**Background**

An assembly shop fits rubber-metal bushes into cast steering housings, one at a time, on a hand press. Depths vary and nobody knows the force that was used. It needs a twin-head press station with a gantry that sets both bushes of a housing at once.

The housings weigh up to 3 kg. Their two lugs stand 400, 470 or 500 mm apart; each is 42 mm across and 45 mm long, with a 34 mm bore. The bush has 50 mm of rubber on a 56 mm sleeve of 10.5 mm bore. The first station is tooled for the 500 mm housing; tooling for the others follows.

A special-machine maker will build 12 stations a year. Its only milling machine for table-size plates is a gantry router, which cannot cut threads. Two fitters do the assembly.

**Goals**

- Each head presses with 5 kN in steady work and 10 kN at peak, moves at up to 125 mm/s and carries 15 kg of tooling.
- The rubber ends within 0.5 mm of the lug's middle. The operator sees the force curve of every pressing.
- The machine's part of a cycle takes at most 8 s.
- It presses 100,000 housings a year for five years.
- A change to another housing takes at most 10 minutes. Pressing at the wrong lug spacing must be impossible.

**Constraints**

- Floor space 1,500 x 1,200 mm, height 2,700 mm, mass 1,000 kg.
- 230 V single phase, 20 A, at most 2.5 kW; shop air at 6 bar.
- Housings are loaded by hand from the front. A hand that reaches in must find the rams stopped, to ISO 13855.
- Dry indoor hall.
- Build cost about 45,000 euros.

---

**What two bushes ask of the rams**

1. **Stroke.** The rubber travels 47.5 mm from first touch to the lug's middle. I want 144 mm open between a waiting bush and its lug for loading, and the housing sinks 4 mm before it lands. That makes 195.5 mm, so the stroke is 200 mm.

2. **Drive.** An air cylinder at 6 bar needs 10,000 / 0.6 = 16,700 mm², a 146 mm bore, and stops where friction lets it. A servo motor on a ball screw controls depth. With a 5 mm lead, 4.8 N m and 87% efficiency, direct drive gives 2π x 4.8 / 0.005 x 0.87 = 5.2 kN. The 10 kN would then come only from the motor's short-time peak, so I gear down 2 : 1: 10.5 kN at rated torque, and 125 mm/s at 3,000 rpm.

3. **Reducer.** An in-line gearhead stacks the motor on the ram. The higher head would reach 2,547 mm with the motor alone, leaving 153 mm for gearhead and coupling. A toothed belt, 28 to 56 teeth, is cheaper and lets the motor hang beside the ram. The motor plate slides 8 mm in to slip the belt on and 2 mm out to tighten it. A needle bearing under the driven pulley takes the belt's pull.

4. **Life.** The 25 x 5 screw is rated 16.9 kN: (16.9 / 5)³ = 38.6 million turns at 5 kN. Five years of pressing take 500,000 x 9.5 = 4.8 million loaded turns. The 7204 thrust bearing reaches (14.3 / (0.57 x 5))³ = 126 million.

5. **Force reading.** A cell at the punch would flex its lead at every stroke. A ring cell above the thrust bearings stands still. It carries 10 kN plus 1.2 kN of preload, out of 25 kN.

6. **Head body.** An 80 mm square aluminium cylinder profile with a 64 mm bore holds a chromed 50 mm rod. Two bronze guides in side slots stop the rod turning; 9.6 N m at 35 mm radius puts about 140 N on each. Pressing lifts the head off its seat, so four M8 screws hold each joint, at 2.5 kN a screw.

**A gantry that stays under a tonne**

7. **Posts or side plates.** Two 50 mm side plates, 550 x 761 mm, weigh 329 kg. Four 60 mm posts weigh 69 kg. With side plates the 850 kg station would pass 1,100 kg. The posts stand evenly before and behind the rams, so pressing does not tip the top plate forward. The worst post pulls 5.6 kN, 23 MPa in its M20 foot screw.

8. **Plates.** Stiffness sets them. At 10 kN a ram, the 49 mm top plate (450 mm net width, 830 mm span) bends 0.09 mm at the heads, and the 35 mm base plate 0.14 mm, with the heads 500 mm apart. At 400 mm the moving head sees 0.15 and 0.24 mm.

**Three lug spacings from one moving head**

9. **One head moves.** Two sliding heads would need a second carriage, column and lead screw. The left head is bolted down; the right one rides on two size 45 rails, 215 mm apart, with its ram central between four blocks. Its 20 mm saddle sees 53 MPa beside the ram hole at 10 kN and bends 0.10 mm.

10. **By hand.** A third servo axis costs a motor and drive for a move made only at changeover. The cost aim decides for a handwheel on a Tr20 x 4 screw: 25 turns from 500 to 400 mm.

11. **At table height.** The saddle lies 1.8 m above the floor. A column reaches down behind the top plate, so that handwheel and index pin sit just above the table. The pin drops through the column's tongue into an index plate. A sensor under each working hole must match the recipe before the right ram is released. A fourth hole parks the head to the left.

**Holding a casting without straining it**

12. **Floating rests.** Fixed cradles and fixed anvils would fight over the casting's height. Two sprung rests carry the lugs 4 mm above the anvils, and the rams push them down. Each rest's two springs give about 47 N, against some 15 N of housing and the rest's own weight.

13. **Location.** The left end stop alone sets the length. Flat fences square the lugs, and a 32 mm air cylinder pushes the left one home with 804 mm² x 0.5 MPa = 400 N.

14. **Exchange.** The fixture plate sits on two short pins, one in a slot, and is held by three screws. The clamp's switch leads plug into a socket block beside it; unbroken leads would have to be disconnected in the 230 V cabinet. Index pin and station sensors alone would miss a wrong fixture. So each fixture carries a steel tag over one of three more sensors in the base plate, 40 mm apart, one for each lug spacing. The tag passes 2.5 mm above its sensor, which sees 4 mm. Both rams stay locked unless the recipe's sensor, and no other, sees a tag.

**Hands, cables and floor space**

15. **Open front.** A door would cost time at every housing. A 14 mm light curtain stands 269 mm before the tool bars, the nearest driven parts. At 2,000 mm/s that allows 135 ms to stop. Panes and rear doors close the sides and the rear; the top stays open. Above the beams, 41 mm under the top plate and 85 mm on each side of it would let an arm in. A 4 mm aluminium plate, screwed to the top plate's front edge and cut out round the displays, closes the front there.

16. **Cabinet.** Beside the station, even its 300 mm side would make the width 1,577 mm. It goes inside the stand.

17. **Cables.** The moving head's cables hang in free loops between cleats. A cable chain earns nothing on a slide that moves only at changeover. The heads' motor and signal cables and the clamp's two air hoses pass through the base plate's rear holes; the mains cord ends at an isolator under the table.

**Making twelve a year**

- Base plate: ground plate bought at size. Top plate: plasma-cut and ground. Large features are routed; small holes and threads use drill jigs, as the router cannot tap.
- Stand: sawn square tube, welded and painted.
- Cabinet, monitor cases, brackets: laser-cut and folded. Front plate and fixture tag: laser-cut, flat.
- Posts, rods, tool bars, punches: turned. Punches are hardened, rods chromed.
- Head castings would need patterns; caps and belt housings are milled aluminium.
- Anvils: milled 42CrMo4, induction hardened under the lug.
- Guard: sawn slotted profile with routed polycarbonate panes.
- Bought: motors, drives, screws, rails, bearings, cells, curtain, displays.

**Assembly and service**

1. Weld the stand; fit feet and cabinet.
2. Bolt the posts to the base plate, and that to the stand.
3. Fit index plate, lower rail, tongue and lead screw.
4. Fit top plate, post nuts and rails.
5. Build each head on the bench; lower in the fixed one.
6. Fit saddle, yoke and column, then the moving head.
7. Set the fixture on its pins. Centre the moving punch on its anvil with the index pin in, then ream and dowel the column.
8. Screw down the clamp's socket block and plug in its switches. Add monitors, front plate, guard, curtain and handwheel.

For service, the belt lies under a screwed lid, and the cabinet opens to the rear.

**Check against the brief**

- 5 kN steady, 10 kN peak, 125 mm/s: met; 10.5 kN calculated before belt losses, which the motor's 14.3 N m peak covers; limited to 10 kN.
- 15 kg tooling: met; it asks 0.06 N m of an 8 N m brake. But the brake holds only through the belt: whether a ram sinks when that breaks must be worked out, and if so a brake fitted on the screw.
- Depth within 0.5 mm: to be tested. Plates and saddle give up to 0.25 mm at 5 kN at the moving head, and 0.49 mm at 10 kN; screw, bearings and cell add to it. The drive must therefore correct its end point by the measured force.
- Force curve: met, one display a head.
- Cycle of 8 s: to be tested; 4.8 s calculated with 40 mm/s pressing, before acceleration.
- 500,000 housings: screw and thrust bearings met; belt and guides to be tested.
- Change in 10 minutes: to be tested. The clamp's switch leads unplug beside the fixture, so that nobody opens the 230 V cabinet for a change.
- Wrong spacing: met for head and fixture, open for the housing. Pin and sensors tie the head to the chosen recipe, and the tag ties the fixture to it. With no tag, the wrong one, or two sensors answering at once, both rams stay locked. Nothing shown stops a 470 mm housing on the 500 mm fixture: the code reader must check it against the recipe, or a sensor find its right lug.
- Floor space: met with the rear doors shut, 1,277 x 992 mm over feet, crank, button box and door handles. Height: met, 2,420 mm.
- Mass: met, 850 kg estimated.
- Supply: met with 40 mm/s pressing. Even 5 kN at 125 mm/s takes 0.72 kW a motor; with 146 W at 24 V that is 1.6 of 2.5 kW before electrical losses, or 12 of 20 A at a power factor of 0.6. The clamp takes 5 of the shop's 6 bar.
- ISO 13855: to be tested. The stopping chain is estimated at 90 ms, and reaching over the beams, 1,620 mm above the floor, must still be assessed. The front plate closes the front above them, but its gaps belong in that assessment: 18 mm between beams and plate, and about 7 mm at its edges. As it lies so near the beams, a test rod must also show that no reflection from it hides a hand.
- Cost: not costed; parts and labour must be priced against 45,000 euros before release. Handwheel, belt reducer, single sliding head and cable loops serve it.
- Dry indoor hall: met; plates and stand are painted, and the cabinet's open vents meet no water.
- Twelve a year by two fitters: not shown; the hours must be added up, and the 260 kg base plate needs a hoist.
- Open: only 2 mm of steel remains between the 470 and 500 mm index holes, and 1 mm at their chamfered rims. Its strength against the handwheel's thrust on the pin must be calculated; if it is too weak, pin and holes must be smaller.

design.py (build123d, millimetres) builds the pieces and their assembly, and ends with product, the parts list, where each made piece names the folder of its shop programs. Its other words: bodies: what moves as one, the first standing still; joins: how the copies of a body hold; joints: a tree, each at 0 in the pose drawn; stops: copies that meet at the end of a range; couples: gears, screws, belts and cables; springs: their two ends; cables: drawn only; order: each copy with the way it comes from, and how far; show: about six seconds of the product at work; yearly: how many are made in a year; spec: the ratings, loads, sizes and flows of such a product; drives: what moves each axis; tools: tool points with their payload; tolerances: datums, sizes and fits that matter, by piece. Part 1 of 6:

FILE: design.py
"""Twin-head servo press station: presses two rubber-metal bushes into a steering housing."""

import math
from functools import cache

from build123d import *


# Heights count from the table top, and x and y from its middle, unless a line says otherwise.

# Stand (heights from the floor)
TABLE = 900
TUBE, TUBE_WALL, TUBE_R, VENT_D = 80, 4, 8, 5.5
PAD, PAD_T, LEG_Z = 92, 20, 66  # foot pads under the legs
FOOT_D, FOOT_THREAD, FOOT_H = 100, 16, 100
LOW_RAIL_Z, MID_RAIL_Y = 150, 120  # lower frame
SEAT_L, SEAT_W, SEAT_T = 1180, 40, 12
SERVICE_PLATE, SERVICE_X, SERVICE_Z, ISOLATOR_CASE = (120, 230, 3), 230, 650, (70, 90, 80)  # isolator and air unit hang under the table's front edge
RIVET_HOLE_D, RIVET_HEAD, RIVET_THREAD, CLINCH_HOLE_D = 9, 1.5, (-13.7, -7.2), 5.4  # M6 blind rivet nuts as set, M4 clinch nuts

# Base plate
BASE_W, BASE_D, BASE_T = 1200, 800, 35
BASE_SCREW_PITCH, BASE_SCREW_Y, BASE_SINK = 190, 372, 15.5
CABLE_HOLE_D, CABLE_HOLES = 80, [(-483, 278), (484, 217)]
SPARE_HOLES = [(-542, -381), (542, -381), (-542, 338), (542, 338), (-542, 187)]
DOWEL_SEATS, DOWEL_SLIP = (7.98, 9.98, 19.97), 8.03  # for ISO 2338 m6 pins of 8, 10 and 20
LEAD_HOLE_D, PALM_LEAD_Y, CURTAIN_LEAD = 13, -308, (515, -290)
CLEAT, CLEAT_WAYS, CLEAT_SCREWS = (84, 20, 16), [-21, -7, 7, 21], 70  # cable cleats
UNDER_CLEAT, TABLE_CLEAT, TOP_CLEATS, LOOP_CLEAT = (400, -180), (390, 217), [(-370, 255), (-280, 255)], (345, 245)  # each from its plate's origin
SADDLE_CLEATS, LOOP_Z = [(86, 345), (0, 345), (0, 130)], 580  # the moving head's cables hang in loops behind the top plate
BASE_EARTH, STAND_EARTH_X, LUG_T, EARTH_RUN = (462, -290), 360, 1, 55  # each earth lead runs straight from its screw to its first corner

# Posts and top plate
RAM_Y, LUG_X, CARRIAGE_X = -75, 250, -100
POST_D, POST_X, POST_Y = 60, 415, 215
POST_FLATS, POST_FLAT_H, POST_END, POST_PITCH, POST_PROUD = 41, 40, 30, 1.5, 45
POST_SPIGOT_L, POST_WASHER_T, POST_RELIEF_D, POST_HOLE_D, RAM_HOLE_D = 33, 6, 27.6, 30.5, 62
TOP_W, TOP_D, TOP_T, TOP_Z, TOP_CORNER = 950, 550, 49, 810, 10
NOTCH_X, NOTCH_DEPTH = 245, 30
SLOT_W, SLOT_FROM, SLOT_TO, SLOT_R = 70, -150, 300, 10
WELL_D, WELL_DEPTH = 42, 30
HOLD_DOWNS = [(190, -180), (20, 200)]  # with the head's four holes they hold the plate while it is machined
POST_NUT_D, POST_NUT_H, NUT_SLOT = 41, 18, (7, 3)  # sunk in the wells

# Profile rails: length, width, height, hole pitch, screw, counterbore depth; blocks: length, steel length, width, top, gap, hole square, thread depth
RAIL, BLOCK = (675, 45, 38, 105, 12, 17), (139, 97, 86, 70, 9.5, 60, 17)
FOOT_RAIL, FOOT_BLOCK = (520, 23, 22, 60, 6, 9), (84, 58, 48, 40, 5.5, 35, 8)
RAIL_X, RAIL_SPAN, BLOCK_X = 77.5, 215, 87
GROOVE_SPAN, GROOVE_DEPTH, GROOVE_FROM, GROOVE_R = RAIL[1] + 0.1, 5, -275, 6
FOOT_RAIL_X, FOOT_RAIL_Y, STOP_PIN_Y, STOP_PIN = 45, 232, 280, (20, 80)

# Head slide
CARRIAGE_W, CARRIAGE_T, CARRIAGE_FRONT, CARRIAGE_REAR = 270, 20, -155, 367  # y from the ram
BAY_DEPTH, BAY_W, BAY_R = 50, 104, 9
YOKE_SCREWS = [(-117, 236), (117, 236), (-56, 277), (56, 277)]  # from the ram
YOKE_D, YOKE_T = 75, 40
COLUMN_W, COLUMN_T, COLUMN_Y, COLUMN_GAP, COLUMN_SCREWS, COLUMN_HOLE_D = 80, 40, 220, 3, 44, 9.5
TONGUE_W, TONGUE_T, TONGUE_FRONT, TONGUE_REAR = 80, 12, 143, 305
NUT_BLOCK_W, NUT_BLOCK_REAR, NUT_BLOCK_H, NUT_BLOCK_SCREW, NUT_BLOCK_SINK = 60, 357, 88, (16, 290), 39
LEAD_D, LEAD_PITCH, LEAD_Y, LEAD_Z = 20, 4, 332, 115  # Tr20 x 4, core 15.5
LEAD_NUT_D, LEAD_NUT_L, LEAD_FLANGE_D, LEAD_FLANGE_T, LEAD_PCD = 30, 32, 50, 12, 40
SUPPORT_X = [-215, 460]
RISER_W, RISER_FRONT, RISER_D, RISER_FOOT, RISER_H, RISER_SCREW = 76, -56, 52, 12, 47, (14, -44)  # y from the lead screw
SUPPORT_W, SUPPORT_D, SUPPORT_H, SUPPORT_SCREWS, SUPPORT_SINK = 52, 48, 90, 30, 28
LEAD_BEARING, SPACER_BORE, SPACER_WAIST_D = (15, 32, 9), 26, 30  # a 7002 pair on the left, two 6002 under the handwheel
LEAD_END_D, LEAD_END_X, LEAD_LOCK_L = LEAD_BEARING[0], 523, 10
SHAFT_D, SHAFT_X, SHAFT_END_D, SHAFT_HOLE_D, WHEEL_FLAT, SHAFT_SCREW_Z = 25, 488, 12, 33, 8, 25
WHEEL_X, WHEEL_D, WHEEL_L, WHEEL_RIM, WHEEL_HUB, CRANK_R = 598, 80, 34, 16, 26, 29
INDEX_FROM, INDEX_TO, INDEX_Y, INDEX_W, INDEX_T = -150, 305, 168, 60, 30
INDEX_D, INDEX_STATIONS, INDEX_SCREWS, INDEX_SINK = 28, [CARRIAGE_X, 150, 220, LUG_X], [-131, 32, 281], 17
PIN_L, PIN_LIFT, PIN_KNOB_D, PIN_KNOB_H, PIN_WAIST_D = 42, 25, 36, 40, 26
PIN_FLAT = (PIN_LIFT + 5, 12)  # length, and distance from the axis: an M5 screw, set just clear and held by a jam nut, keeps the pin captive
PIN_GROOVE = (23.6, 5.5)  # root and width: lifted and given a quarter turn, the pin hangs on that screw
SENSOR_D, SENSOR_L, SENSOR_GAP, SENSOR_HOLE_D, SENSOR_NUT = 12, 60, 2.5, 12.5, (17, 4)  # one under each working station sees the pin's end
DOWEL_D, SHORT_DOWEL, YOKE_DOWEL, COLUMN_DOWEL = 8, (20, 9), (30, 14), (50, 14)  # length, and how far it stands in the blind hole
INDEX_DOWELS, TONGUE_DOWELS, YOKE_DOWELS, COLUMN_DOWELS = [-40, 90], (40, 270), (50, 255), (36, 40)  # they tie the ram to the index holes

# Press head: origin on the ram's axis under the flange, motor toward +x
STROKE, RAM_OUT = 200, 50  # at full stroke the punch stays clear of an empty lug
HEAD_W, HEAD_BORE, HEAD_H = 80, 64, 622
FLANGE_L, FLANGE_T, FLANGE_HOLES = 120, 20, (56, 100)
PILOT_D, PILOT_H, CAP_H, CAP_SPIGOT, CAP_SINK = 68, 5, 120, 10, 60
TIE_SQUARE, PORT_Z, PORT_D, PORT_DEPTH, NIPPLE_Z = 60, [489, 537], 20, 3, 68
ROD_D, ROD_L, ROD_PROUD, PISTON_D, PISTON_L, ROD_BORE, ROD_BORE_L = 50, 458, 30, 63, 80, 28, 272
ROD_BUSH, WIPER, BUFFER, UPPER_BUFFER = (55, 60), (60, 7), (52, 62, 8), (28, 39, 12)
BAND_Z, BAND_W, BAND_ROOT = 422, 10, 60.9  # from the rod's end
GUIDE_L, GUIDE_W, GUIDE_T, GUIDE_X, GUIDE_Z, GUIDE_SCREWS, GUIDE_SINK = 32, 12, 9.5, 28.5, 398, 18, 4.4
OVERTRAVEL, BUFFER_GIVE, ROD_FLAT, MAGNET_SEAT = 10, 4, 16, (6.1, 3.2)  # the drive stops the ram in 5 from full speed
COVER_L, COVER_W, COVER_T, COVER_SCREWS = 280, 36, 1.5, (26, 190)
SWITCH_W, SWITCH_L, SWITCH_T, SWITCH_SPAN, SWITCH_SETTING = 14, 27, 5, 230, 5  # each lies over the magnet's track, and is set in its slot to trip 1 past the stroke
SCREW_D, SCREW_LEAD, SCREW_L, SCREW_END_D = 25, 5, 330, 15
BALL_NUT_D, BALL_NUT_L, BALL_FLANGE_D, BALL_FLANGE_T, BALL_FLATS, BALL_PCD = 40, 41, 62, 10, 48, 51  # DIN 69051 form B
BALL_ANGLES = [45, 90, 135, 225, 270, 315]
THRUST_BEARING, BEARING_Z, CELL_H, CELL_BORE = (20, 47, 14), 501, 34, 36  # 7204 pair under a ring load cell
CARTRIDGE_FLOOR, CARTRIDGE_BORE, CARTRIDGE_RECESS, CARTRIDGE_PCD, LOCK_NUT_H = 41, 28, (40, 18), 55.5, 12
CELL_LEAD_Z, CELL_LEAD_D, CELL_SLOT_W, CELL_OUTLET = 533, 5.5, 6, (5.4, 27)  # the cell's outlet, by diameter and reach, drops into an open slot and clocks it
NEEDLE_BEARING_BORE, NEEDLE_BEARING_OD, NEEDLE_BEARING_L, NEEDLE_BEARING_NEEDLE, NEEDLE_BEARING_N, NEEDLE_BEARING_WALL = 18, 24, 12, 2, 24, 1.0  # HK1812 under the pulley takes the belt's pull
DISC_PACK, DISC_SEAT_D = (4.2, 8, 1.4), 8.5  # four packs, each 0.1 under its free height, preload bearings and cell with 1.2 kN
BOX_FROM, BOX_TO, BOX_W, BOX_Z, BOX_STEP_X, BOX_STEP, BOX_FLOOR = -50, 177, 115, 560, 48, 10, 16
ROOM_W, ROOM_R, ROOM_WALL, BOX_SINK, CARTRIDGE_SINK = 98, 24, 3, 8.5, 4.5
LID_T, LID_RIM, LID_SCREW_EDGE, LID_VENT_PITCH = 2, 2, 9, 36
EYE_HOLE, EYE_DEPTH = (41, 9), 16
MOTOR_X, MOTOR_W, MOTOR_L, MOTOR_FLAT, MOTOR_FLANGE_T, MOTOR_SEAMS = 117.9, 130, 192, 84, 12, [69, 121]
MOTOR_PILOT, MOTOR_PCD, MOTOR_SHAFT_D, MOTOR_SHOULDER = 110, 145, 22, 5  # 130 mm servo flange
MOTOR_PLATE_L, MOTOR_PLATE_T, MOTOR_PLATE_SCREWS, MOTOR_OPENING, TENSION_WASHER = 126, 18, (60, 76), 56, (6.4, 12, 1.6)
BELT_SLACKEN, BELT_TIGHTEN = 8, 2  # the motor slides in until the belt passes the pulley's flange
BELT_PITCH, BELT_W, BELT_TEETH, BIG_TEETH, SMALL_TEETH = 5, 15, 90, 56, 28  # HTD 5M
PULLEY_Z, PULLEY_L, PULLEY_FACE, KEY_L, PULLEY_SPACER_D = 580, 28, 20, 20, 28
SMALL_SOCKETS, POWER_SOCKET, SOCKET_L = [(0, -38), (24, -165)], (-21, -138), 14  # y, and z from the motor's flange
SMALL_PLUG, POWER_PLUG = (20, 31, 42), (30, 65, 58)  # diameter, reach, drop
JUNCTION_W, JUNCTION_H, JUNCTION_T, JUNCTION_Z, JUNCTION_SCREWS = 48, 44, 30, 519, 28
JUNCTION_ROOM, JUNCTION_WALL, JUNCTION_GLAND, GROMMET_AT, GROMMET_D = (40, 32), 4, (4, 15), (-10, 6), 8
BAR_D, BAR_THREAD, BAR_PITCH, BAR_STUD, BAR_RELIEF_D, BAR_FLAT, BAR_Z = 55, 20, 1.5, 25, 17.6, 20, 412
SHANK_D, SHANK_L, PUNCH_NECK, PUNCH_D, PUNCH_L, PUNCH_HEAD, NOSE_D, NOSE_L, PUNCH_ROOT_R = 20, 28, 32, 36, 52, 12, 10, 22, 0.6
NOSE_RING, NOSE_GROOVE_W, NOSE_RING_Z = (8, 1.5), 2, -64  # an O-ring, squeezed 17% by the sleeve, carries a bush that is pushed onto the nose

# Fixture
FIXTURE_W, FIXTURE_FRONT, FIXTURE_REAR, FIXTURE_T, FIXTURE_CORNER = 710, -167, 32, 12, 25
TAB_W, TAB_REAR, TAB_KNEE, TAB_NECK = 100, 172, 124, 33
WINDOW, WINDOW_Y = (254, 100, 8), -69
FIXTURE_SCREWS, FIXTURE_PINS, TAB_SCREW = [(-180, -139), (180, 12)], [(-130, -139), (130, 12)], (-282, 72)
PIN_SLOT, PIN_PROUD = (3, 8.1), 4  # the rear pin stands in a slot, and both are short, so that a fixture goes on and off without jamming
HANDLE_AT, HANDLE_L, HANDLE_W, HANDLE_H, HANDLE_SCREWS, UNDER_SINK = (85, -148), 142, 25, 40, 120, 6.5
FIXTURE_TAG, TAG_Y, TAG_SCREW_PITCH, TAG_SCREW_Y = (36, 50, 3), 35, 20, 20
TAG_STATIONS, TAG_SENSOR_Y = [-40, 0, 40], 48  # a sensor for lugs 400, 470 and 500 apart; each fixture has holes for its tag over its own sensor only
CLAMP_SOCKET, CLAMP_SOCKET_AT, CLAMP_SOCKET_SCREWS, CLAMP_PLUG_PITCH, CLAMP_PLUG_L = (66, 26, 18), (-350, 80), 52, 20, 22  # the clamp's switches unplug here
ANVIL_FOOT_D, ANVIL_FOOT_T, ANVIL_D, ANVIL_PCD, ANVIL_SINK, ANVIL_PILOT, ANVIL_PILOT_L, ANVIL_FLAT = 100, 20, 40, 78, 11, 20, 8, 32
ANVIL_W, ANVIL_T, ANVIL_FLOOR, ANVIL_BORE, ANVIL_CORNER, ANVIL_SPIGOT, ANVIL_SCREWS = 42, 21, 8, 37, 12, (10, 6), 24  # hollow, so that the bush passes through its lug
FENCE_T, FENCE_LAND, FENCE_RAMP, FENCE_ANGLE = 8, 15, 8, 30  # a flat fence squares each lug and takes the clamp's push; only the end stop sets the work lengthwise
FLOAT = 4  # the sprung rests carry the lugs so far above the anvils, until the rams push them down
REST_X, REST_Y, REST_L, REST_BASE_W, REST_T, REST_Z = [-308, 326], -105, 124, 50, 12, 116
REST_SPANS = [(-25, 36), (-52, 50)]  # each plate's edges from its shafts
REST_SHAFT_D, REST_SPIGOT_D, REST_SHAFTS, REST_BASE_SCREWS, REST_PIN_L = 16, 12, 80, 40, 80
BALL_BUSH_D, BALL_BUSH_L, BALL_BUSH_FLANGE, BALL_BUSH_T, BALL_BUSH_PCD = 28, 37, 37, 6, 38  # LMK16
REST_SPRING = {"wire": 1.6, "outer": 21, "active_coils": 9, "free_length": 85}
CRADLE_X, CRADLE_W, CRADLE_H, UPRIGHT_T, UPRIGHT_SCREWS = [-278, 280], 60, 80, 12, 26
END_STOP_X, END_STOP_W, END_STOP_H, END_STOP_RAMP = -291, 40, 116, (6, 17)  # lead-in ramp
STRIKER, STRIKER_X, STRIKER_SCREWS = (62, 36, 6), 321, (50, 25)
PLUNGER_X, PLUNGER_H, PLUNGER_Z, PLUNGER_SPAN, PLUNGER_TRAVEL = 369, 104, 205, 34, 8
PLUNGER_D, PLUNGER_STEM, PLUNGER_COLLAR, PLUNGER_SEAT = 10, 8, 11, 12
PLUNGER_STUD, CLAMP_STUD, CLIP_GROOVE, TOMMY_D = (6, 9, 4.6), (8, 12, 6.2), (6, 0.8), 3.2  # thread, length, relief; groove to DIN 6799
PLUNGER_SPRING = {"wire": 1.2, "outer": 14, "active_coils": 12, "free_length": 60}
PUSHER_T, PUSHER_TIP, PUSHER_BELOW, PUSHER_KNEE, PUSHER_ABOVE = 16, 6, 13, 22, 72
STAND_W, STAND_T, STAND_R, STAND_Y, STAND_H, STAND_SCREWS, STAND_SIDE_Z = 58, 30, 10, 140, 200, 28, 24
CLAMP_Z, CLAMP_TRAVEL = 172, 45  # it pushes in line with the fence's land, so as not to tip the work, and grips with stroke to spare
CYLINDER_W, CYLINDER_L, CYLINDER_SCREWS, CYLINDER_ROD, CYLINDER_PROUD, CYLINDER_PORT, CLAMP_STROKE = 47, 94, 32.5, 12, 7, 8.2, 50  # ISO 21287

# The work
WORK_FROM, WORK_TO, WORK_Y, WORK_Z, WORK_D, WORK_BORE, TOWER_X = -285, 287, -117, 212, 50, 34, -204
LUG_D, LUG_Z, LUG_H, WORK_LIFT = 42, 165, 45, 70
BUSH_D, BUSH_SQUEEZE, BUSH_L, BUSH_SLEEVE, BUSH_Z = 34, 0.6, 50, 6, 206

# Guard
PROFILE, GROOVE_W, LIP, CORE_D, TOOL_HOLE_D, HEAD_HOLE_D = 40, 8.2, 4.5, 6.8, 7, 14.5  # 40 x 40, slot 8
GUARD_H, MID_BEAM_Z, DOOR_GAP, MEETING_GAP, SILL_SCREWS = 1100, 130, 2, 6, 480
PANE_T, PANE_BITE, GASKET_BITE = 5, 10, 12.2
HINGE_Z, HINGE_OUT, HINGE_H, HINGE_SCREWS, LEAF_T = [330, 880], 8, 50, 28, 5
LATCH_X, LATCH_SCREWS, GRIP_Z, GRIP_SCREWS = 100, 44, 480, 110
STRIP_W, STRIP_LEG, STRIP_H, STRIP_T, STRIP_Y, STRIP_Z, STRIP_SCREWS = 57, 36, 648, 2, -399, 54, 490
CURTAIN_W, CURTAIN_D, CURTAIN_AT, CURTAIN_FOOT, CURTAIN_TAB_Z = 35, 22, (537, -372), 27, 738
FIELD_Z, FIELD_H, FIELD_END = 20, 700, 5  # the beams pass in front of the palm buttons, from the table to 1620 above the floor
FRONT_PLATE_W, FRONT_PLATE_Z, FRONT_PLATE_T, FRONT_PLATE_CUT, FRONT_PLATE_SCREWS = 1112, (712, 1080), 4, (580, 890), [-440, -270, 270, 440]  # it closes the front above the beams; the cut-out clears the displays

# Operator's side
MONITOR_X, PANEL_W, PANEL_H, PANEL_FOOT, PANEL_T, PANEL_SCREW = [-205, 100], 300, 265, 70, 4, (140, 52)
CASE_W, CASE_H, CASE_D, CASE_T, CASE_Z, CASE_FLANGE, CASE_SCREWS = 235, 160, 142, 1.5, 176, 18, (257, 140)
BEZEL, SCREEN, DISPLAY_CUT, DISPLAY_SCREWS = (232, 156, 7), (164, 112), (204, 130), (218, 110)
BOARD, BOARD_HOLES, BOARD_Z, BOARD_STANDOFF, MONITOR_GLANDS = (90, 56, 1.6), (80, 46), 20, 10, [(-60, -45), (0, -45), (55, -45)]
CABLE_RINGS, RING_BORE, RING_OUT = [(-30, -38), (30, -38)], 24, 50  # on each case's back
BOARD_HOLE_D, BOARD_TERMINAL_X = 3.2, 20
BUMPER_W, BUMPER_T = 22, 17
PALM_X, PALM_Y, PALM_D, PALM_H, PALM_NECK, PALM_FLUTES = 320, -319, 95, 27, (30, 9), 36
PALM_W, PALM_T, PALM_TOE, PALM_WEB, PALM_HEEL, PALM_Z, PALM_SCREW = 40, 4, -392, -364, -296, 93, (11, -385)
BUTTONS_X, BUTTONS_Z, BUTTONS_W, BUTTONS_D, BUTTONS_H, TRAY_T, BUTTON_COVER_T = -433, -40, 120, 150, 72, 4, 3
BUTTONS, STOP_BUTTON, BUTTON_HOLE = [(-23, -36), (23, -36)], (0, -118), 22.5  # IEC 60947 22 mm holes
TRAY_SCREWS, TRAY_SCREW_Z, BUTTON_COVER_SCREWS = (50, 25), -37.5, (88, 100)
HOOD_X, HOOD_W, HOOD_D, HOOD_T, HOOD_Z, HOOD_BACK, HOOD_FRONT, HOOD_SCREW_Z, READER_SCREW = -568, 60, 50, 3, 95, 46, 100, [-17, -37], (15, -85)
HOOD_SLOT, HOOD_SLOT_Z = (52, 10), -40  # closed short of the bend

# Control cabinet in the stand
CABINET_W, CABINET_D, CABINET_H, CABINET_Y, CABINET_FLANGE, CABINET_SCREW_X, SHEET_T = 700, 300, 520, 230, 30, 290, 2
DOOR_SCREWS, GEAR_PLATE, GEAR_SCREWS, GEAR_STANDOFF = (664, 220), (620, 460, 4), (580, 420), 15
ENTRY_X, ENTRY_CUT, ENTRY_SCREWS, ENTRY_PITCH, ENTRY_WAYS = 300, (20, 190), 210, 13, 14
DIN_L, DIN_Z, DIN_SCREWS = 560, -130, 530  # EN 60715 top-hat rail
# Units on the plate: width, height, depth, and the places of their middles
PLATE_GEAR = {"Servo drive": (70, 180, 170, [(-200, 90), (200, 90)]), "Mains filter": (60, 120, 45, [(-80, 90)]), "Power supply": (115, 215, 30, [(50, 80)])}
RAIL_GEAR = {"Circuit breaker": (54, 85, 70, [-230]), "Contactor": (45, 78, 85, [-178, -130]), "Safety relay": (45, 100, 115, [-82]), "PLC": (130, 100, 75, [9]),
             "Network switch": (24, 100, 75, [89]), "Branch fuses": (36, 90, 70, [122]), "Terminal row": (110, 55, 45, [199])}
FAN_AT, FAN_W, FAN_SCREWS, EXHAUST_AT, VALVE_AT, SIDE_SCREWS = (40, 380), 120, 105, (-70, 310), (30, 400), 40  # y and z on the side walls
GEAR_EARTH, SHELL_EARTH, COVER_EARTH = (-200, -200), (60, 60), (280, 0)

# Fits
ROD_FIT_D, CAP_BORE, CAP_PILOT_D, CAP_SPIGOT_D, BOX_SEAT_D = ROD_D - 0.04, ROD_D + 2, PILOT_D - 0.1, HEAD_BORE - 0.05, HEAD_BORE
SHANK_FIT_D, SHANK_WAIST_D, RECESS = SHANK_D - 0.03, SHANK_D - 2, (COVER_W + 0.6, COVER_L + 0.6)
LEAD_NUT_SEAT, SUPPORT_SEAT_D, REST_SEAT_D, ROD_HOLE_D = LEAD_NUT_D + 0.5, LEAD_BEARING[1] - 0.02, REST_SPIGOT_D - 0.03, CYLINDER_ROD + 2
PULLEY_SPACER_BORE, LEAD_JOURNAL_D, NEEDLE_SEAT_D, INDEX_PIN_D = MOTOR_SHAFT_D + 0.1, LEAD_BEARING[0] + 0.01, NEEDLE_BEARING_OD - 0.03, INDEX_D - 0.06

# Sizes that follow
LEG_X, LEG_Y, LEG_TOP = (BASE_W - TUBE) / 2, (BASE_D - TUBE) / 2, TABLE - BASE_T - SEAT_T
RAIL_Z = TOP_Z - GROOVE_DEPTH
CARRIAGE_Z = RAIL_Z + BLOCK[3] + CARRIAGE_T
TONGUE_Z = FOOT_BLOCK[3] + TONGUE_T
COLUMN_L = CARRIAGE_Z - CARRIAGE_T - TONGUE_Z - 2 * COLUMN_GAP
SLIDE_TRAVEL = LUG_X - CARRIAGE_X
ROD_Z = -ROD_PROUD - RAM_OUT
GUIDE_SLOT_Z = GUIDE_Z - ROD_PROUD - STROKE / 2
CELL_Z = BEARING_Z + 2 * THRUST_BEARING[2]
MOTOR_Z = BOX_Z + BOX_STEP - MOTOR_PLATE_T
BOX_L, BOX_MID = BOX_TO - BOX_FROM, (BOX_TO + BOX_FROM) / 2
BAR_L = [z + ROD_Z - BAR_Z for z in (TOP_Z, CARRIAGE_Z)]
LEAD_FROM, LEAD_TO = SUPPORT_X[0] + SUPPORT_W / 2, SUPPORT_X[1] - SUPPORT_W / 2 - 0.5
REST_SHAFT_L = REST_Z + BALL_BUSH_T - FIXTURE_T
REST_SPRING_L = REST_Z + BALL_BUSH_T - BALL_BUSH_L - FIXTURE_T - REST_T
PLUNGER_SPRING_L = PLUNGER_X - UPRIGHT_T / 2 - PLUNGER_COLLAR - WORK_TO - PUSHER_T
PLUNGER_CLIP_Z = PLUNGER_SPRING_L + PLUNGER_COLLAR + UPRIGHT_T + 2
CLAMP_Y = STAND_Y + STAND_T / 2 - CYLINDER_PROUD - CLAMP_TRAVEL
CLAMP_ROD_L = CLAMP_Y - RAM_Y - LUG_D / 2
APPROACH = BAR_Z - PUNCH_L - BUSH_Z - BUSH_L - BUSH_SLEEVE
PRESS_DEPTH = BUSH_Z - LUG_Z + (BUSH_L - LUG_H) / 2  # the rubber ends in the middle of its lug
ANVIL_Z = LUG_Z - FLOAT - ANVIL_T
BUSH_TRAVEL = BUSH_Z - ANVIL_Z - ANVIL_FLOOR - 5  # down to the M5 heads in the anvil: room to press past the middle and let the rubber settle back
GUARD_X, GUARD_Y, UPRIGHT_L = (BASE_W - PROFILE) / 2, (BASE_D - PROFILE) / 2, GUARD_H - PROFILE
SIDE_L, REAR_L = BASE_D - 2 * PROFILE, BASE_W - 2 * PROFILE
DOOR_W, DOOR_H = (REAR_L - MEETING_GAP) / 2 - DOOR_GAP, UPRIGHT_L - MID_BEAM_Z - PROFILE / 2 - 2 * DOOR_GAP
DOOR_X, DOOR_Z, HINGE_X = (DOOR_W + MEETING_GAP) / 2, UPRIGHT_L - DOOR_GAP - DOOR_H / 2, (REAR_L - DOOR_GAP) / 2
SIDE_OPENING, DOOR_OPENING, REAR_OPENING = (SIDE_L, UPRIGHT_L - PROFILE), (DOOR_W - 2 * PROFILE, DOOR_H - 2 * PROFILE), (REAR_L, MID_BEAM_Z - 1.5 * PROFILE)

# ISO metric screws: pitch, tap drill, clearance hole, counterbore, cap head, key
PITCH = {3: 0.5, 4: 0.7, 5: 0.8, 6: 1, 8: 1.25, 10: 1.5, 12: 1.75, 16: 2, 20: 2.5}
TAP_DRILL = {3: 2.5, 4: 3.3, 5: 4.2, 6: 5, 8: 6.8, 10: 8.5, 12: 10.2, 16: 14, 20: 17.5}
CLEAR = {3: 3.4, 4: 4.5, 5: 5.5, 6: 6.6, 8: 9, 10: 11, 12: 13.5}
COUNTERBORE = {4: 8, 5: 10, 6: 11, 8: 14, 10: 18, 12: 20}
CAP_HEAD = {3: (5.5, 2.5), 4: (7, 3), 5: (8.5, 4), 6: (10, 5), 8: (13, 6), 10: (16, 8), 12: (18, 10), 20: (30, 17)}
BUTTON_HEAD = {3: (5.7, 2), 4: (7.6, 2.5), 5: (9.5, 3), 6: (10.5, 4), 8: (14, 5)}
LEAD_IN = 0.5

LOW, HIGH = (Align.CENTER, Align.CENTER, Align.MIN), (Align.CENTER, Align.CENTER, Align.MAX)
UP, DOWN, LEFT, RIGHT, FRONT, REAR = (0, 0, 1), (0, 0, -1), (-1, 0, 0), (1, 0, 0), (0, -1, 0), (0, 1, 0)
SIDES = (-1, 1)


# ---------------------------------------------------------------- places and features

def spot(x, y, z, way=UP):
    """A place whose z axis points along way: out of a hole, or toward a screw's head."""
    return Plane((x, y, z), x_dir=(0, way[0], 0) if way[0] else (-way[1] or 1, 0, 0), z_dir=way).location


def on(points, z=0, way=UP):
    return [spot(x, y, z, way) for x, y in points]


def corners(w, h, x=0, y=0):
    return [(x + i * w / 2, y + j * h / 2) for i in SIDES for j in SIDES]


def pair(w, h=0, x=0, y=0):
    return [(x + s * w / 2, y + s * h / 2) for s in SIDES]


def circle_of(d, angles=(45, 135, 225, 315), x=0, y=0):
    return [(x + d / 2 * math.cos(math.radians(a)), y + d / 2 * math.sin(math.radians(a))) for a in angles]


def within(frames, places):
    return [frame * place for frame in frames for place in places]


def drilled(d, depth, places):
    with Locations(*places):
        Cylinder(d / 2, depth, align=HIGH, mode=Mode.SUBTRACT)


def tapped(m, depth, places):
    """Blind threads, drilled three pitches deeper."""
    drilled(m, depth, places)
    drilled(TAP_DRILL[m], depth + 3 * PITCH[m], places)


def counterbored(m, sink, depth, places):
    drilled(COUNTERBORE[m], sink, places)
    drilled(CLEAR[m], depth, places)


def seat(d, depth, places):
    """Fitting bores with a lead-in."""
    drilled(d, depth, places)
    with Locations(*places):
        Cone(d / 2, d / 2 + LEAD_IN, LEAD_IN, align=HIGH, mode=Mode.SUBTRACT)


def dowelled(dowel, places, d=DOWEL_SEATS[0]):
    """Blind reamed holes, 2 deeper than the dowel stands in them."""
    seat(d, dowel[1] + 2, places)


def half_section(*points):
    """The outline of a turned piece from corners (diameter, z) or (diameter, z, chamfer)."""
    flat, outline = [Vector(p[0] / 2, p[1]) for p in points], []
    for k, (p, here) in enumerate(zip(points, flat)):
        outline += [here + (other - here).normalized() * p[2] for other in (flat[k - 1], flat[(k + 1) % len(flat)])] if len(p) > 2 else [here]
    with BuildSketch(Plane.XZ) as section:
        Polygon(*outline, align=None)
    return section.sketch


def rims(builder, d, z):
    return builder.edges().filter_by(GeomType.CIRCLE).filter_by(lambda edge: math.isclose(edge.radius, d / 2) and abs(edge.arc_center.Z - z) < 0.01)


def stud_corners(m, length, relief_d):
    """A threaded stud below z = 0 with its relief, for half_section."""
    return (0, -length), (m, -length, m / 10), (m, -2 * PITCH[m]), (relief_d, -2 * PITCH[m]), (relief_d, 0)


def bent_section(plane, t, *points):
    """The edge of a sheet that is bent square along this middle line, with inside radius t."""
    line = [Vector(p) for p in points]
    sides = [Vector(0, 0, 1).cross(b - a).normalized() * t / 2 for a, b in zip(line, line[1:])]
    shifts = [sides[0], *(a + b for a, b in zip(sides, sides[1:])), sides[-1]]
    with BuildSketch(plane) as section:
        Polygon(*[p - s for p, s in zip(line, shifts)], *[p + s for p, s in zip(line, shifts)][::-1], align=None)
        for k in range(1, len(line) - 1):
            turn = 1 if sides[k - 1].cross(sides[k]).Z > 0 else -1
            for way, radius in ((turn, t), (-turn, 2 * t)):
                fillet(section.vertices().sort_by_distance(line[k] + shifts[k] * way)[0], radius)
    return section.sketch


def rail_holes(rail):
    count = int(rail[0] // rail[3]) + 1
    return [((k - (count - 1) / 2) * rail[3], 0) for k in range(count)]


POSTS = corners(2 * POST_X, 2 * POST_Y, y=RAM_Y)
BASE_SCREWS = [(k * BASE_SCREW_PITCH, s * BASE_SCREW_Y) for s in SIDES for k in range(-2, 3)]
SILL_HOLES = corners(2 * GUARD_X, SILL_SCREWS) + pair(SILL_SCREWS, y=GUARD_Y)
LEAD_HOLES = pair(2 * PALM_X, y=PALM_LEAD_Y) + pair(2 * CURTAIN_LEAD[0], y=CURTAIN_LEAD[1])
PANEL_HOLES = [p for x in MONITOR_X for p in pair(2 * PANEL_SCREW[0], 0, x, PANEL_SCREW[1] - TOP_D / 2)]
RISER_HOLES = [p for x in SUPPORT_X for p in pair(2 * RISER_SCREW[0], 0, x, LEAD_Y + RISER_SCREW[1])]
PALM_HOLES = [p for s in SIDES for p in pair(2 * PALM_SCREW[0], 0, s * PALM_X, PALM_SCREW[1])]
CURTAIN_HOLES = pair(2 * CURTAIN_AT[0], y=CURTAIN_AT[1] + CURTAIN_FOOT)
FOOT_RAIL_HOLES = [(FOOT_RAIL_X + x, FOOT_RAIL_Y) for x, _ in rail_holes(FOOT_RAIL)]
RAIL_HOLES = [(RAIL_X + x, s * RAIL_SPAN / 2) for s in SIDES for x, _ in rail_holes(RAIL)]
BLOCK_HOLES = [p for x, y in corners(2 * BLOCK_X, RAIL_SPAN) for p in corners(BLOCK[5], BLOCK[5], x, y)]
STOP_PINS = pair(SLIDE_TRAVEL + TONGUE_W + STOP_PIN[0], 0, (CARRIAGE_X + LUG_X) / 2, STOP_PIN_Y)
SWITCH_HOLES = pair(0, SWITCH_SPAN, x=-COVER_SCREWS[0] / 2)
BUTTON_COVER_HOLES = corners(*BUTTON_COVER_SCREWS, y=-BUTTONS_D / 2)
FRONT_TUBE_NUTS = [spot(LEG_TOP - TUBE / 2 - TABLE - BUTTONS_Z - z, TUBE / 2, -x, REAR) for x, z in corners(*TRAY_SCREWS, BUTTONS_X, TRAY_SCREW_Z)] + [spot(0, -TUBE / 2, -STAND_EARTH_X, FRONT)]
CABINET_TUBE_NUTS = [spot(0, TUBE / 2, s * CABINET_SCREW_X, REAR) for s in SIDES]
CLEAT_HOLES = on(pair(CLEAT_SCREWS))
BASE_CLEATS = on(pair(2 * UNDER_CLEAT[0], y=UNDER_CLEAT[1]), -BASE_T, DOWN) + [Pos(*TABLE_CLEAT) * Rot(0, 0, 90)]
CROWN_CLEATS = on(TOP_CLEATS) + on([LOOP_CLEAT], -TOP_T, DOWN)
SENSOR_HOLES, INDEX_DOWEL_HOLES = ([(x, INDEX_Y) for x in places] for places in (INDEX_STATIONS[1:], INDEX_DOWELS))
TAG_SENSOR_HOLES, TAG_HOLES = [(x, TAG_SENSOR_Y) for x in TAG_STATIONS], pair(TAG_SCREW_PITCH, 0, TAG_STATIONS[-1], TAG_SCREW_Y)
CLAMP_SOCKET_HOLES = pair(CLAMP_SOCKET_SCREWS, 0, *CLAMP_SOCKET_AT)
FRONT_PLATE_HOLES = [(x, TOP_Z - TOP_T / 2) for x in FRONT_PLATE_SCREWS]
COLUMN_DOWEL_HOLES = pair(*COLUMN_DOWELS, y=TONGUE_Z + NUT_BLOCK_H / 2) + [(0, CARRIAGE_Z - CARRIAGE_T - YOKE_T / 2)]
COLUMN_HOLES = pair(0, COLUMN_SCREWS, y=TONGUE_Z + NUT_BLOCK_H / 2) + pair(COLUMN_SCREWS, y=CARRIAGE_Z - CARRIAGE_T - YOKE_T / 2)
TIES = corners(TIE_SQUARE, TIE_SQUARE)
CARTRIDGE_HOLES = circle_of(CARTRIDGE_PCD)
LID_HOLES = corners(BOX_L - 2 * LID_SCREW_EDGE, BOX_W - 2 * LID_SCREW_EDGE)
ANVIL_HOLES = circle_of(ANVIL_PCD, (60, 180, 300))
BALL_BUSH_HOLES = [p for _, y in pair(0, REST_SHAFTS) for p in circle_of(BALL_BUSH_PCD, y=y)]
CABINET_HOLES = [(s * CABINET_SCREW_X, y - CABINET_Y) for s in SIDES for y in (MID_RAIL_Y, LEG_Y)]
DOOR_HOLES = [(s * DOOR_SCREWS[0] / 2, k * DOOR_SCREWS[1]) for s in SIDES for k in (-1, 0, 1)]
GEAR_HOLES = [p for _, h, _, places in PLATE_GEAR.values() for x, y in places for p in pair(0, h + 14, x, y)]
UNDERSIDE_HOLES = [p for rest in REST_X for p in pair(0, REST_BASE_SCREWS, rest, REST_Y)] + pair(HANDLE_SCREWS, 0, *HANDLE_AT) + pair(STAND_SCREWS, 0, -LUG_X, STAND_Y)


# ---------------------------------------------------------------- stand and cabinet

def tube_section():
    with BuildSketch() as section:
        RectangleRounded(TUBE, TUBE, TUBE_R)
        RectangleRounded(TUBE - 2 * TUBE_WALL, TUBE - 2 * TUBE_WALL, TUBE_R - TUBE_WALL, mode=Mode.SUBTRACT)
    return section.sketch


def stand_rail(length, rivet_nuts=()):
    """A tube along z with a vent for welding, and holes for rivet nuts."""
    with BuildPart() as rail:
        extrude(tube_section(), amount=length / 2, both=True)
        drilled(VENT_D, TUBE_WALL, [spot(0, -TUBE / 2, 0, FRONT)])
        if rivet_nuts:
            drilled(RIVET_HOLE_D, TUBE_WALL, rivet_nuts)
    return rail.part


def make_leg():
    with BuildPart() as leg:
        extrude(tube_section(), amount=LEG_TOP - LEG_Z)
    return leg.part


def make_front_tube():
    return stand_rail(BASE_W - 2 * TUBE, FRONT_TUBE_NUTS)


def make_long_tube():
    return stand_rail(BASE_W - 2 * TUBE)


def make_cabinet_tube():
    return stand_rail(BASE_W - 2 * TUBE, CABINET_TUBE_NUTS)


def make_side_tube():
    return stand_rail(BASE_D - 2 * TUBE)


def make_foot_pad():
    with BuildPart() as pad:
        with BuildSketch():
            RectangleRounded(PAD, PAD, TUBE_R)
        extrude(amount=-PAD_T)
        drilled(FOOT_THREAD, PAD_T, [(0, 0)])
    return pad.part


def make_seat_bar():
    with BuildPart() as bar:
        Box(SEAT_L, SEAT_W, SEAT_T, align=LOW)
        drilled(10, SEAT_T, on([(x, 0) for x, y in BASE_SCREWS if y > 0], SEAT_T))
    return bar.part


def make_service_plate():
    """It takes the isolator in its large hole, or the air unit on the two small ones."""
    w, h, t = SERVICE_PLATE
    with BuildPart() as plate:
        with BuildSketch():
            with Locations((0, (h - w) / 2)):
                RectangleRounded(w, h, 10)
        extrude(amount=-t)
        drilled(BUTTON_HOLE, t, [(0, 0)])
        drilled(CLEAR[4], t, pair(SIDE_SCREWS))
    return plate.part


def make_cabinet_shell():
    x, y = (CABINET_W - SHEET_T) / 2, (CABINET_D - SHEET_T) / 2
    lip = CABINET_W / 2 - CABINET_FLANGE
    with BuildPart() as shell:
        extrude(bent_section(Plane.XY.offset(SHEET_T), SHEET_T, (-lip, y), (-x, y), (-x, -y), (x, -y), (x, y), (lip, y)), amount=CABINET_H - 2 * SHEET_T)
        drilled(CLINCH_HOLE_D, SHEET_T, within([spot(0, CABINET_D / 2, CABINET_H / 2, REAR)], on(DOOR_HOLES)))
        drilled(CLEAR[6], SHEET_T, within([spot(0, -CABINET_D / 2, CABINET_H / 2, FRONT)], on(corners(*GEAR_SCREWS))) + [spot(-CABINET_W / 2, *SHELL_EARTH, LEFT)])
        fan = spot(CABINET_W / 2, *FAN_AT, RIGHT)
        drilled(FAN_W - 6, SHEET_T, [fan])
        drilled(CLEAR[4], SHEET_T, within([fan], on(corners(FAN_SCREWS, FAN_SCREWS))))
        drilled(CLEAR[4], SHEET_T, within([spot(-CABINET_W / 2, *p, LEFT) for p in (EXHAUST_AT, VALVE_AT)], on(pair(SIDE_SCREWS))))
    return shell.part


def make_cabinet_floor():
    with BuildPart() as floor:
        with BuildSketch():
            RectangleRounded(CABINET_W, CABINET_D, 2 * SHEET_T)
        extrude(amount=SHEET_T)
        drilled(7.5, SHEET_T, on(CABINET_HOLES, SHEET_T))
    return floor.part


def make_cabinet_roof():
    with BuildPart() as roof:
        with BuildSketch():
            RectangleRounded(CABINET_W, CABINET_D, 2 * SHEET_T)
            with Locations(*pair(2 * ENTRY_X)):
                RectangleRounded(*ENTRY_CUT, 3, mode=Mode.SUBTRACT)
        extrude(amount=-SHEET_T)
        drilled(CLINCH_HOLE_D, SHEET_T, corners(2 * ENTRY_X, ENTRY_SCREWS))
    return roof.part


def make_cabinet_cover():
    with BuildPart() as cover:
        with BuildSketch():
            RectangleRounded(CABINET_W - 8, CABINET_H, 5)
            with Locations((200, -180)), GridLocations(70, 14, 2, 6):  # air inlet
                SlotOverall(60, 4, mode=Mode.SUBTRACT)
        extrude(amount=SHEET_T)
        drilled(CLEAR[5], SHEET_T, on(DOOR_HOLES, SHEET_T))
        drilled(CLEAR[6], SHEET_T, on([COVER_EARTH], SHEET_T))
    return cover.part


def make_gear_plate():
    w, h, t = GEAR_PLATE
    with BuildPart() as plate:
        with BuildSketch():
            RectangleRounded(w, h, 5)
        extrude(amount=-t)
        drilled(CLEAR[6], t, corners(*GEAR_SCREWS) + [GEAR_EARTH])
        drilled(4, t, GEAR_HOLES + pair(DIN_SCREWS, y=DIN_Z))
    return plate.part


# ---------------------------------------------------------------- press frame

def make_base_plate():
    with BuildPart() as plate:
        Box(BASE_W, BASE_D, BASE_T, align=HIGH)
        seat(CABLE_HOLE_D, BASE_T, CABLE_HOLES)
        seat(POST_END, BASE_T, POSTS)
        counterbored(10, BASE_SINK, BASE_T, BASE_SCREWS)
        drilled(LEAD_HOLE_D, BASE_T, LEAD_HOLES)
        drilled(SENSOR_HOLE_D, BASE_T, SENSOR_HOLES + TAG_SENSOR_HOLES)
        tapped(8, 19, SPARE_HOLES + SILL_HOLES + RISER_HOLES + [(x, INDEX_Y) for x in INDEX_SCREWS])
        drilled(TAP_DRILL[8], BASE_T, SPARE_HOLES)
        tapped(12, 18, FIXTURE_SCREWS)
        tapped(6, 17, on(FOOT_RAIL_HOLES + [TAB_SCREW]) + within(BASE_CLEATS, CLEAT_HOLES) + on([BASE_EARTH], -BASE_T, DOWN))
        tapped(4, 10, PALM_HOLES + CURTAIN_HOLES + CLAMP_SOCKET_HOLES)
        seat(DOWEL_SEATS[0], BASE_T, FIXTURE_PINS + INDEX_DOWEL_HOLES)
        seat(DOWEL_SEATS[2], BASE_T, STOP_PINS)
    return plate.part


def make_post():
    shoulder, top, fit = TOP_Z - TOP_T, TOP_Z + POST_PROUD, POST_END - 0.1
    relief = TOP_Z - WELL_DEPTH - 5
    with BuildPart() as post:
        revolve(half_section((0, -POST_SPIGOT_L), (fit, -POST_SPIGOT_L, 1), (fit, 0), (POST_D, 0, 0.5), (POST_D, shoulder, 1), (POST_END, shoulder),
                             (POST_END, relief), (POST_RELIEF_D, relief), (POST_RELIEF_D, relief + 4), (POST_END, relief + 4), (POST_END, top, 1), (0, top)), Axis.Z)
        tapped(20, 36, [spot(0, 0, -POST_SPIGOT_L, DOWN)])
        with Locations(*[spot(s * POST_FLATS / 2, 0, POST_FLAT_H / 2, (s, 0, 0)) for s in SIDES]):  # spanner flats
            Box(POST_D, POST_FLAT_H, POST_D, align=LOW, mode=Mode.SUBTRACT)
    return post.part


def make_post_nut():
    with BuildPart() as nut:
        revolve(half_section((POST_END, 0), (POST_NUT_D, 0, 0.5), (POST_NUT_D, POST_NUT_H, 0.5), (POST_END, POST_NUT_H)), Axis.Z)
        with Locations((0, 0, POST_NUT_H)):  # slots for a tube key
            Box(2 * POST_NUT_D, *NUT_SLOT, align=HIGH, mode=Mode.SUBTRACT)
    return nut.part


def top_plate_outline():
    front = -TOP_D / 2
    with BuildSketch() as outline:
        Rectangle(TOP_W, TOP_D)
        chamfer(outline.vertices(), TOP_CORNER)
        Polygon((-NOTCH_X, front), (NOTCH_X, front), (NOTCH_X - NOTCH_DEPTH, front + NOTCH_DEPTH), (NOTCH_DEPTH - NOTCH_X, front + NOTCH_DEPTH), align=None, mode=Mode.SUBTRACT)
        with Locations(((SLOT_FROM + SLOT_TO) / 2, 0)):
            RectangleRounded(SLOT_TO - SLOT_FROM, SLOT_W, SLOT_R, mode=Mode.SUBTRACT)
    return outline.sketch


def make_top_plate():
    with BuildPart() as plate:
        extrude(top_plate_outline(), amount=-TOP_T)
        with BuildSketch():  # rail grooves, open to the right
            with Locations(*pair(0, RAIL_SPAN, x=GROOVE_FROM + TOP_W / 2)):
                RectangleRounded(TOP_W, GROOVE_SPAN, GROOVE_R)
        extrude(amount=-GROOVE_DEPTH, mode=Mode.SUBTRACT)
        drilled(WELL_D, WELL_DEPTH, corners(2 * POST_X, 2 * POST_Y))
        drilled(POST_HOLE_D, TOP_T, corners(2 * POST_X, 2 * POST_Y))
        seat(PILOT_D, PILOT_H + 2, [(-LUG_X, 0)])
        drilled(RAM_HOLE_D, TOP_T, [(-LUG_X, 0)])
        tapped(8, 19, corners(*FLANGE_HOLES, x=-LUG_X))
        drilled(TAP_DRILL[8], TOP_T, corners(*FLANGE_HOLES, x=-LUG_X))
        drilled(CLEAR[6], TOP_T, HOLD_DOWNS)
        tapped(12, 23, on(RAIL_HOLES, -GROOVE_DEPTH))
        tapped(6, 12, on(PANEL_HOLES) + within(CROWN_CLEATS, CLEAT_HOLES))
        tapped(6, 12, [spot(x, -TOP_D / 2, -TOP_T / 2, FRONT) for x in FRONT_PLATE_SCREWS])
    return plate.part


# ---------------------------------------------------------------- head slide

def make_saddle_plate():
    with BuildPart() as plate:
        with BuildSketch():
            with Locations((0, (CARRIAGE_FRONT + CARRIAGE_REAR) / 2)):
                RectangleRounded(CARRIAGE_W, CARRIAGE_REAR - CARRIAGE_FRONT, 3)
            with Locations((-CARRIAGE_W / 2, 0)):  # bay for the fixed head
                RectangleRounded(2 * BAY_DEPTH, BAY_W, BAY_R, mode=Mode.SUBTRACT)
        extrude(amount=-CARRIAGE_T)
        seat(PILOT_D, CARRIAGE_T, [(0, 0)])
        drilled(8, CARRIAGE_T, corners(*FLANGE_HOLES))
        counterbored(12, 13, CARRIAGE_T, BLOCK_HOLES + YOKE_SCREWS)
        tapped(6, 12, within(on(SADDLE_CLEATS), CLEAT_HOLES))
        seat(DOWEL_SEATS[0], CARRIAGE_T, pair(YOKE_DOWELS[0], y=YOKE_DOWELS[1]))
    return plate.part


def make_column_yoke():
    with BuildPart() as yoke:
        with Locations((0, -YOKE_D / 2)):
            Box(CARRIAGE_W, YOKE_D, YOKE_T, align=HIGH)
        tapped(12, 22, [(x, y + RAM_Y - COLUMN_Y) for x, y in YOKE_SCREWS])
        tapped(8, 23, within([spot(0, 0, -YOKE_T / 2, REAR)], on(pair(COLUMN_SCREWS))))
        dowelled(YOKE_DOWEL, pair(YOKE_DOWELS[0], y=YOKE_DOWELS[1] + RAM_Y - COLUMN_Y))
        dowelled(COLUMN_DOWEL, [spot(0, 0, -YOKE_T / 2, REAR)])
    return yoke.part


def make_column():
    """It is screwed up with the index pin in and the punch centred on its anvil; the dowel holes are then reamed on into nut housing and yoke."""
    front, rear = (spot(0, s * COLUMN_T / 2, -TONGUE_Z - COLUMN_GAP, (0, s, 0)) for s in SIDES)
    with BuildPart() as column:
        Box(COLUMN_W, COLUMN_T, COLUMN_L, align=LOW)
        drilled(COLUMN_HOLE_D, COLUMN_T, within([rear], on(COLUMN_HOLES)))  # wide, to take up the height between the rails
        seat(DOWEL_SEATS[0], COLUMN_T, within([front], on(COLUMN_DOWEL_HOLES[:2])) + within([rear], on(COLUMN_DOWEL_HOLES[2:])))
    return column.part


def make_tongue():
    with BuildPart() as tongue:
        with BuildSketch():
            with Locations((0, (TONGUE_FRONT + TONGUE_REAR) / 2 - FOOT_RAIL_Y)):
                RectangleRounded(TONGUE_W, TONGUE_REAR - TONGUE_FRONT, 3)
        extrude(amount=-TONGUE_T)
        seat(INDEX_D, TONGUE_T, [(0, INDEX_Y - FOOT_RAIL_Y)])
        drilled(5, INDEX_Y - TONGUE_FRONT, [spot(0, TONGUE_FRONT - FOOT_RAIL_Y, -TONGUE_T / 2, FRONT)])
        counterbored(6, UNDER_SINK, TONGUE_T, corners(FOOT_BLOCK[5], FOOT_BLOCK[5]))
        drilled(8, TONGUE_T, pair(2 * NUT_BLOCK_SCREW[0], y=NUT_BLOCK_SCREW[1] - FOOT_RAIL_Y))
        seat(DOWEL_SEATS[0], TONGUE_T, pair(TONGUE_DOWELS[0], y=TONGUE_DOWELS[1] - FOOT_RAIL_Y))
    return tongue.part


def make_nut_housing():
    front = COLUMN_Y + COLUMN_T - LEAD_Y
    with BuildPart() as block:
        with Locations((0, front)):
            Box(NUT_BLOCK_W, NUT_BLOCK_REAR - LEAD_Y - front, NUT_BLOCK_H, align=(Align.CENTER, Align.MIN, Align.MIN))
        nut = spot(NUT_BLOCK_W / 2, 0, LEAD_Z - TONGUE_Z, RIGHT)
        seat(LEAD_NUT_SEAT, NUT_BLOCK_W, [nut])
        tapped(5, 10, within([nut], on(circle_of(LEAD_PCD))))
        counterbored(8, NUT_BLOCK_SINK, NUT_BLOCK_H, on(pair(2 * NUT_BLOCK_SCREW[0], y=NUT_BLOCK_SCREW[1] - LEAD_Y), NUT_BLOCK_H))
        tapped(8, 23, within([spot(0, front, NUT_BLOCK_H / 2, FRONT)], on(pair(0, COLUMN_SCREWS))))
        dowelled(COLUMN_DOWEL, within([spot(0, front, NUT_BLOCK_H / 2, FRONT)], on(pair(*COLUMN_DOWELS))))
        dowelled(SHORT_DOWEL, on(pair(TONGUE_DOWELS[0], y=TONGUE_DOWELS[1] - LEAD_Y), 0, DOWN), DOWEL_SLIP)
    return block.part


def make_riser():
    with BuildPart() as riser:
        Box(RISER_W, RISER_D, RISER_H, align=LOW)
        with Locations((0, RISER_FRONT / 2)):
            Box(RISER_W, -RISER_FRONT, RISER_FOOT, align=LOW)
        drilled(CLEAR[8], RISER_FOOT, on(pair(2 * RISER_SCREW[0], y=RISER_SCREW[1]), RISER_FOOT))
        counterbored(8, SUPPORT_SINK, RISER_H, on(pair(SUPPORT_SCREWS), 0, DOWN))
    return riser.part

def make_screw_support():
    with BuildPart() as support:
        Box(SUPPORT_W, SUPPORT_D, SUPPORT_H, align=LOW)
        seat(SUPPORT_SEAT_D, SUPPORT_W, [spot(SUPPORT_W / 2, 0, LEAD_Z - RISER_H, RIGHT)])
        seat(SUPPORT_SEAT_D, LEAD_BEARING[2], [spot(-SUPPORT_W / 2, 0, LEAD_Z - RISER_H, LEFT)])
        drilled(6, SUPPORT_D / 2, [spot(0, SUPPORT_D / 2, LEAD_Z - RISER_H, REAR)])
        tapped(8, 19, on(pair(SUPPORT_SCREWS), 0, DOWN))
    return support.part


def make_bearing_spacer():
    d, end = LEAD_BEARING[1] - 0.2, SUPPORT_W / 2 - LEAD_BEARING[2]
    with BuildPart() as spacer:
        revolve(half_section((SPACER_BORE, -end), (d, -end, 0.5), (d, -3), (SPACER_WAIST_D, -3), (SPACER_WAIST_D, 3), (d, 3), (d, end, 0.5), (SPACER_BORE, end)), Axis.Z)
    return spacer.part


def make_handwheel_shaft():
    step = WHEEL_X - SHAFT_X
    end = step + WHEEL_L - 2
    with BuildPart() as shaft:
        revolve(half_section((0, 0), (SHAFT_D, 0, 0.5), (SHAFT_D, step, 0.5), (SHAFT_END_D - 0.04, step), (SHAFT_END_D - 0.04, end, 0.5), (0, end)), Axis.Z)
        seat(LEAD_END_D, LEAD_END_X - SHAFT_X + 3, [spot(0, 0, 0, DOWN)])
        drilled(5, SHAFT_D / 2, [spot(0, SHAFT_D / 2, SHAFT_SCREW_Z, REAR)])
        with Locations((0, SHAFT_END_D - 1, step + 7)):  # flat for the wheel's set screw
            Box(SHAFT_END_D, SHAFT_END_D, WHEEL_FLAT, mode=Mode.SUBTRACT)
    return shaft.part


def make_handwheel():
    rim = WHEEL_L - WHEEL_RIM
    with BuildPart() as wheel:
        revolve(half_section((SHAFT_END_D, 0, 0.5), (WHEEL_HUB, 0, 1), (WHEEL_HUB, rim - 4), (44, rim - 4, 2), (44, rim), (WHEEL_D, rim), (WHEEL_D, WHEEL_L), (SHAFT_END_D, WHEEL_L)), Axis.Z)
        fillet(wheel.edges().filter_by(GeomType.CIRCLE).group_by(SortBy.RADIUS)[-1], 7)
        drilled(5, WHEEL_HUB / 2, [spot(0, WHEEL_HUB / 2, 7, REAR)])
        tapped(6, 10, [(0, CRANK_R, WHEEL_L)])
    return wheel.part
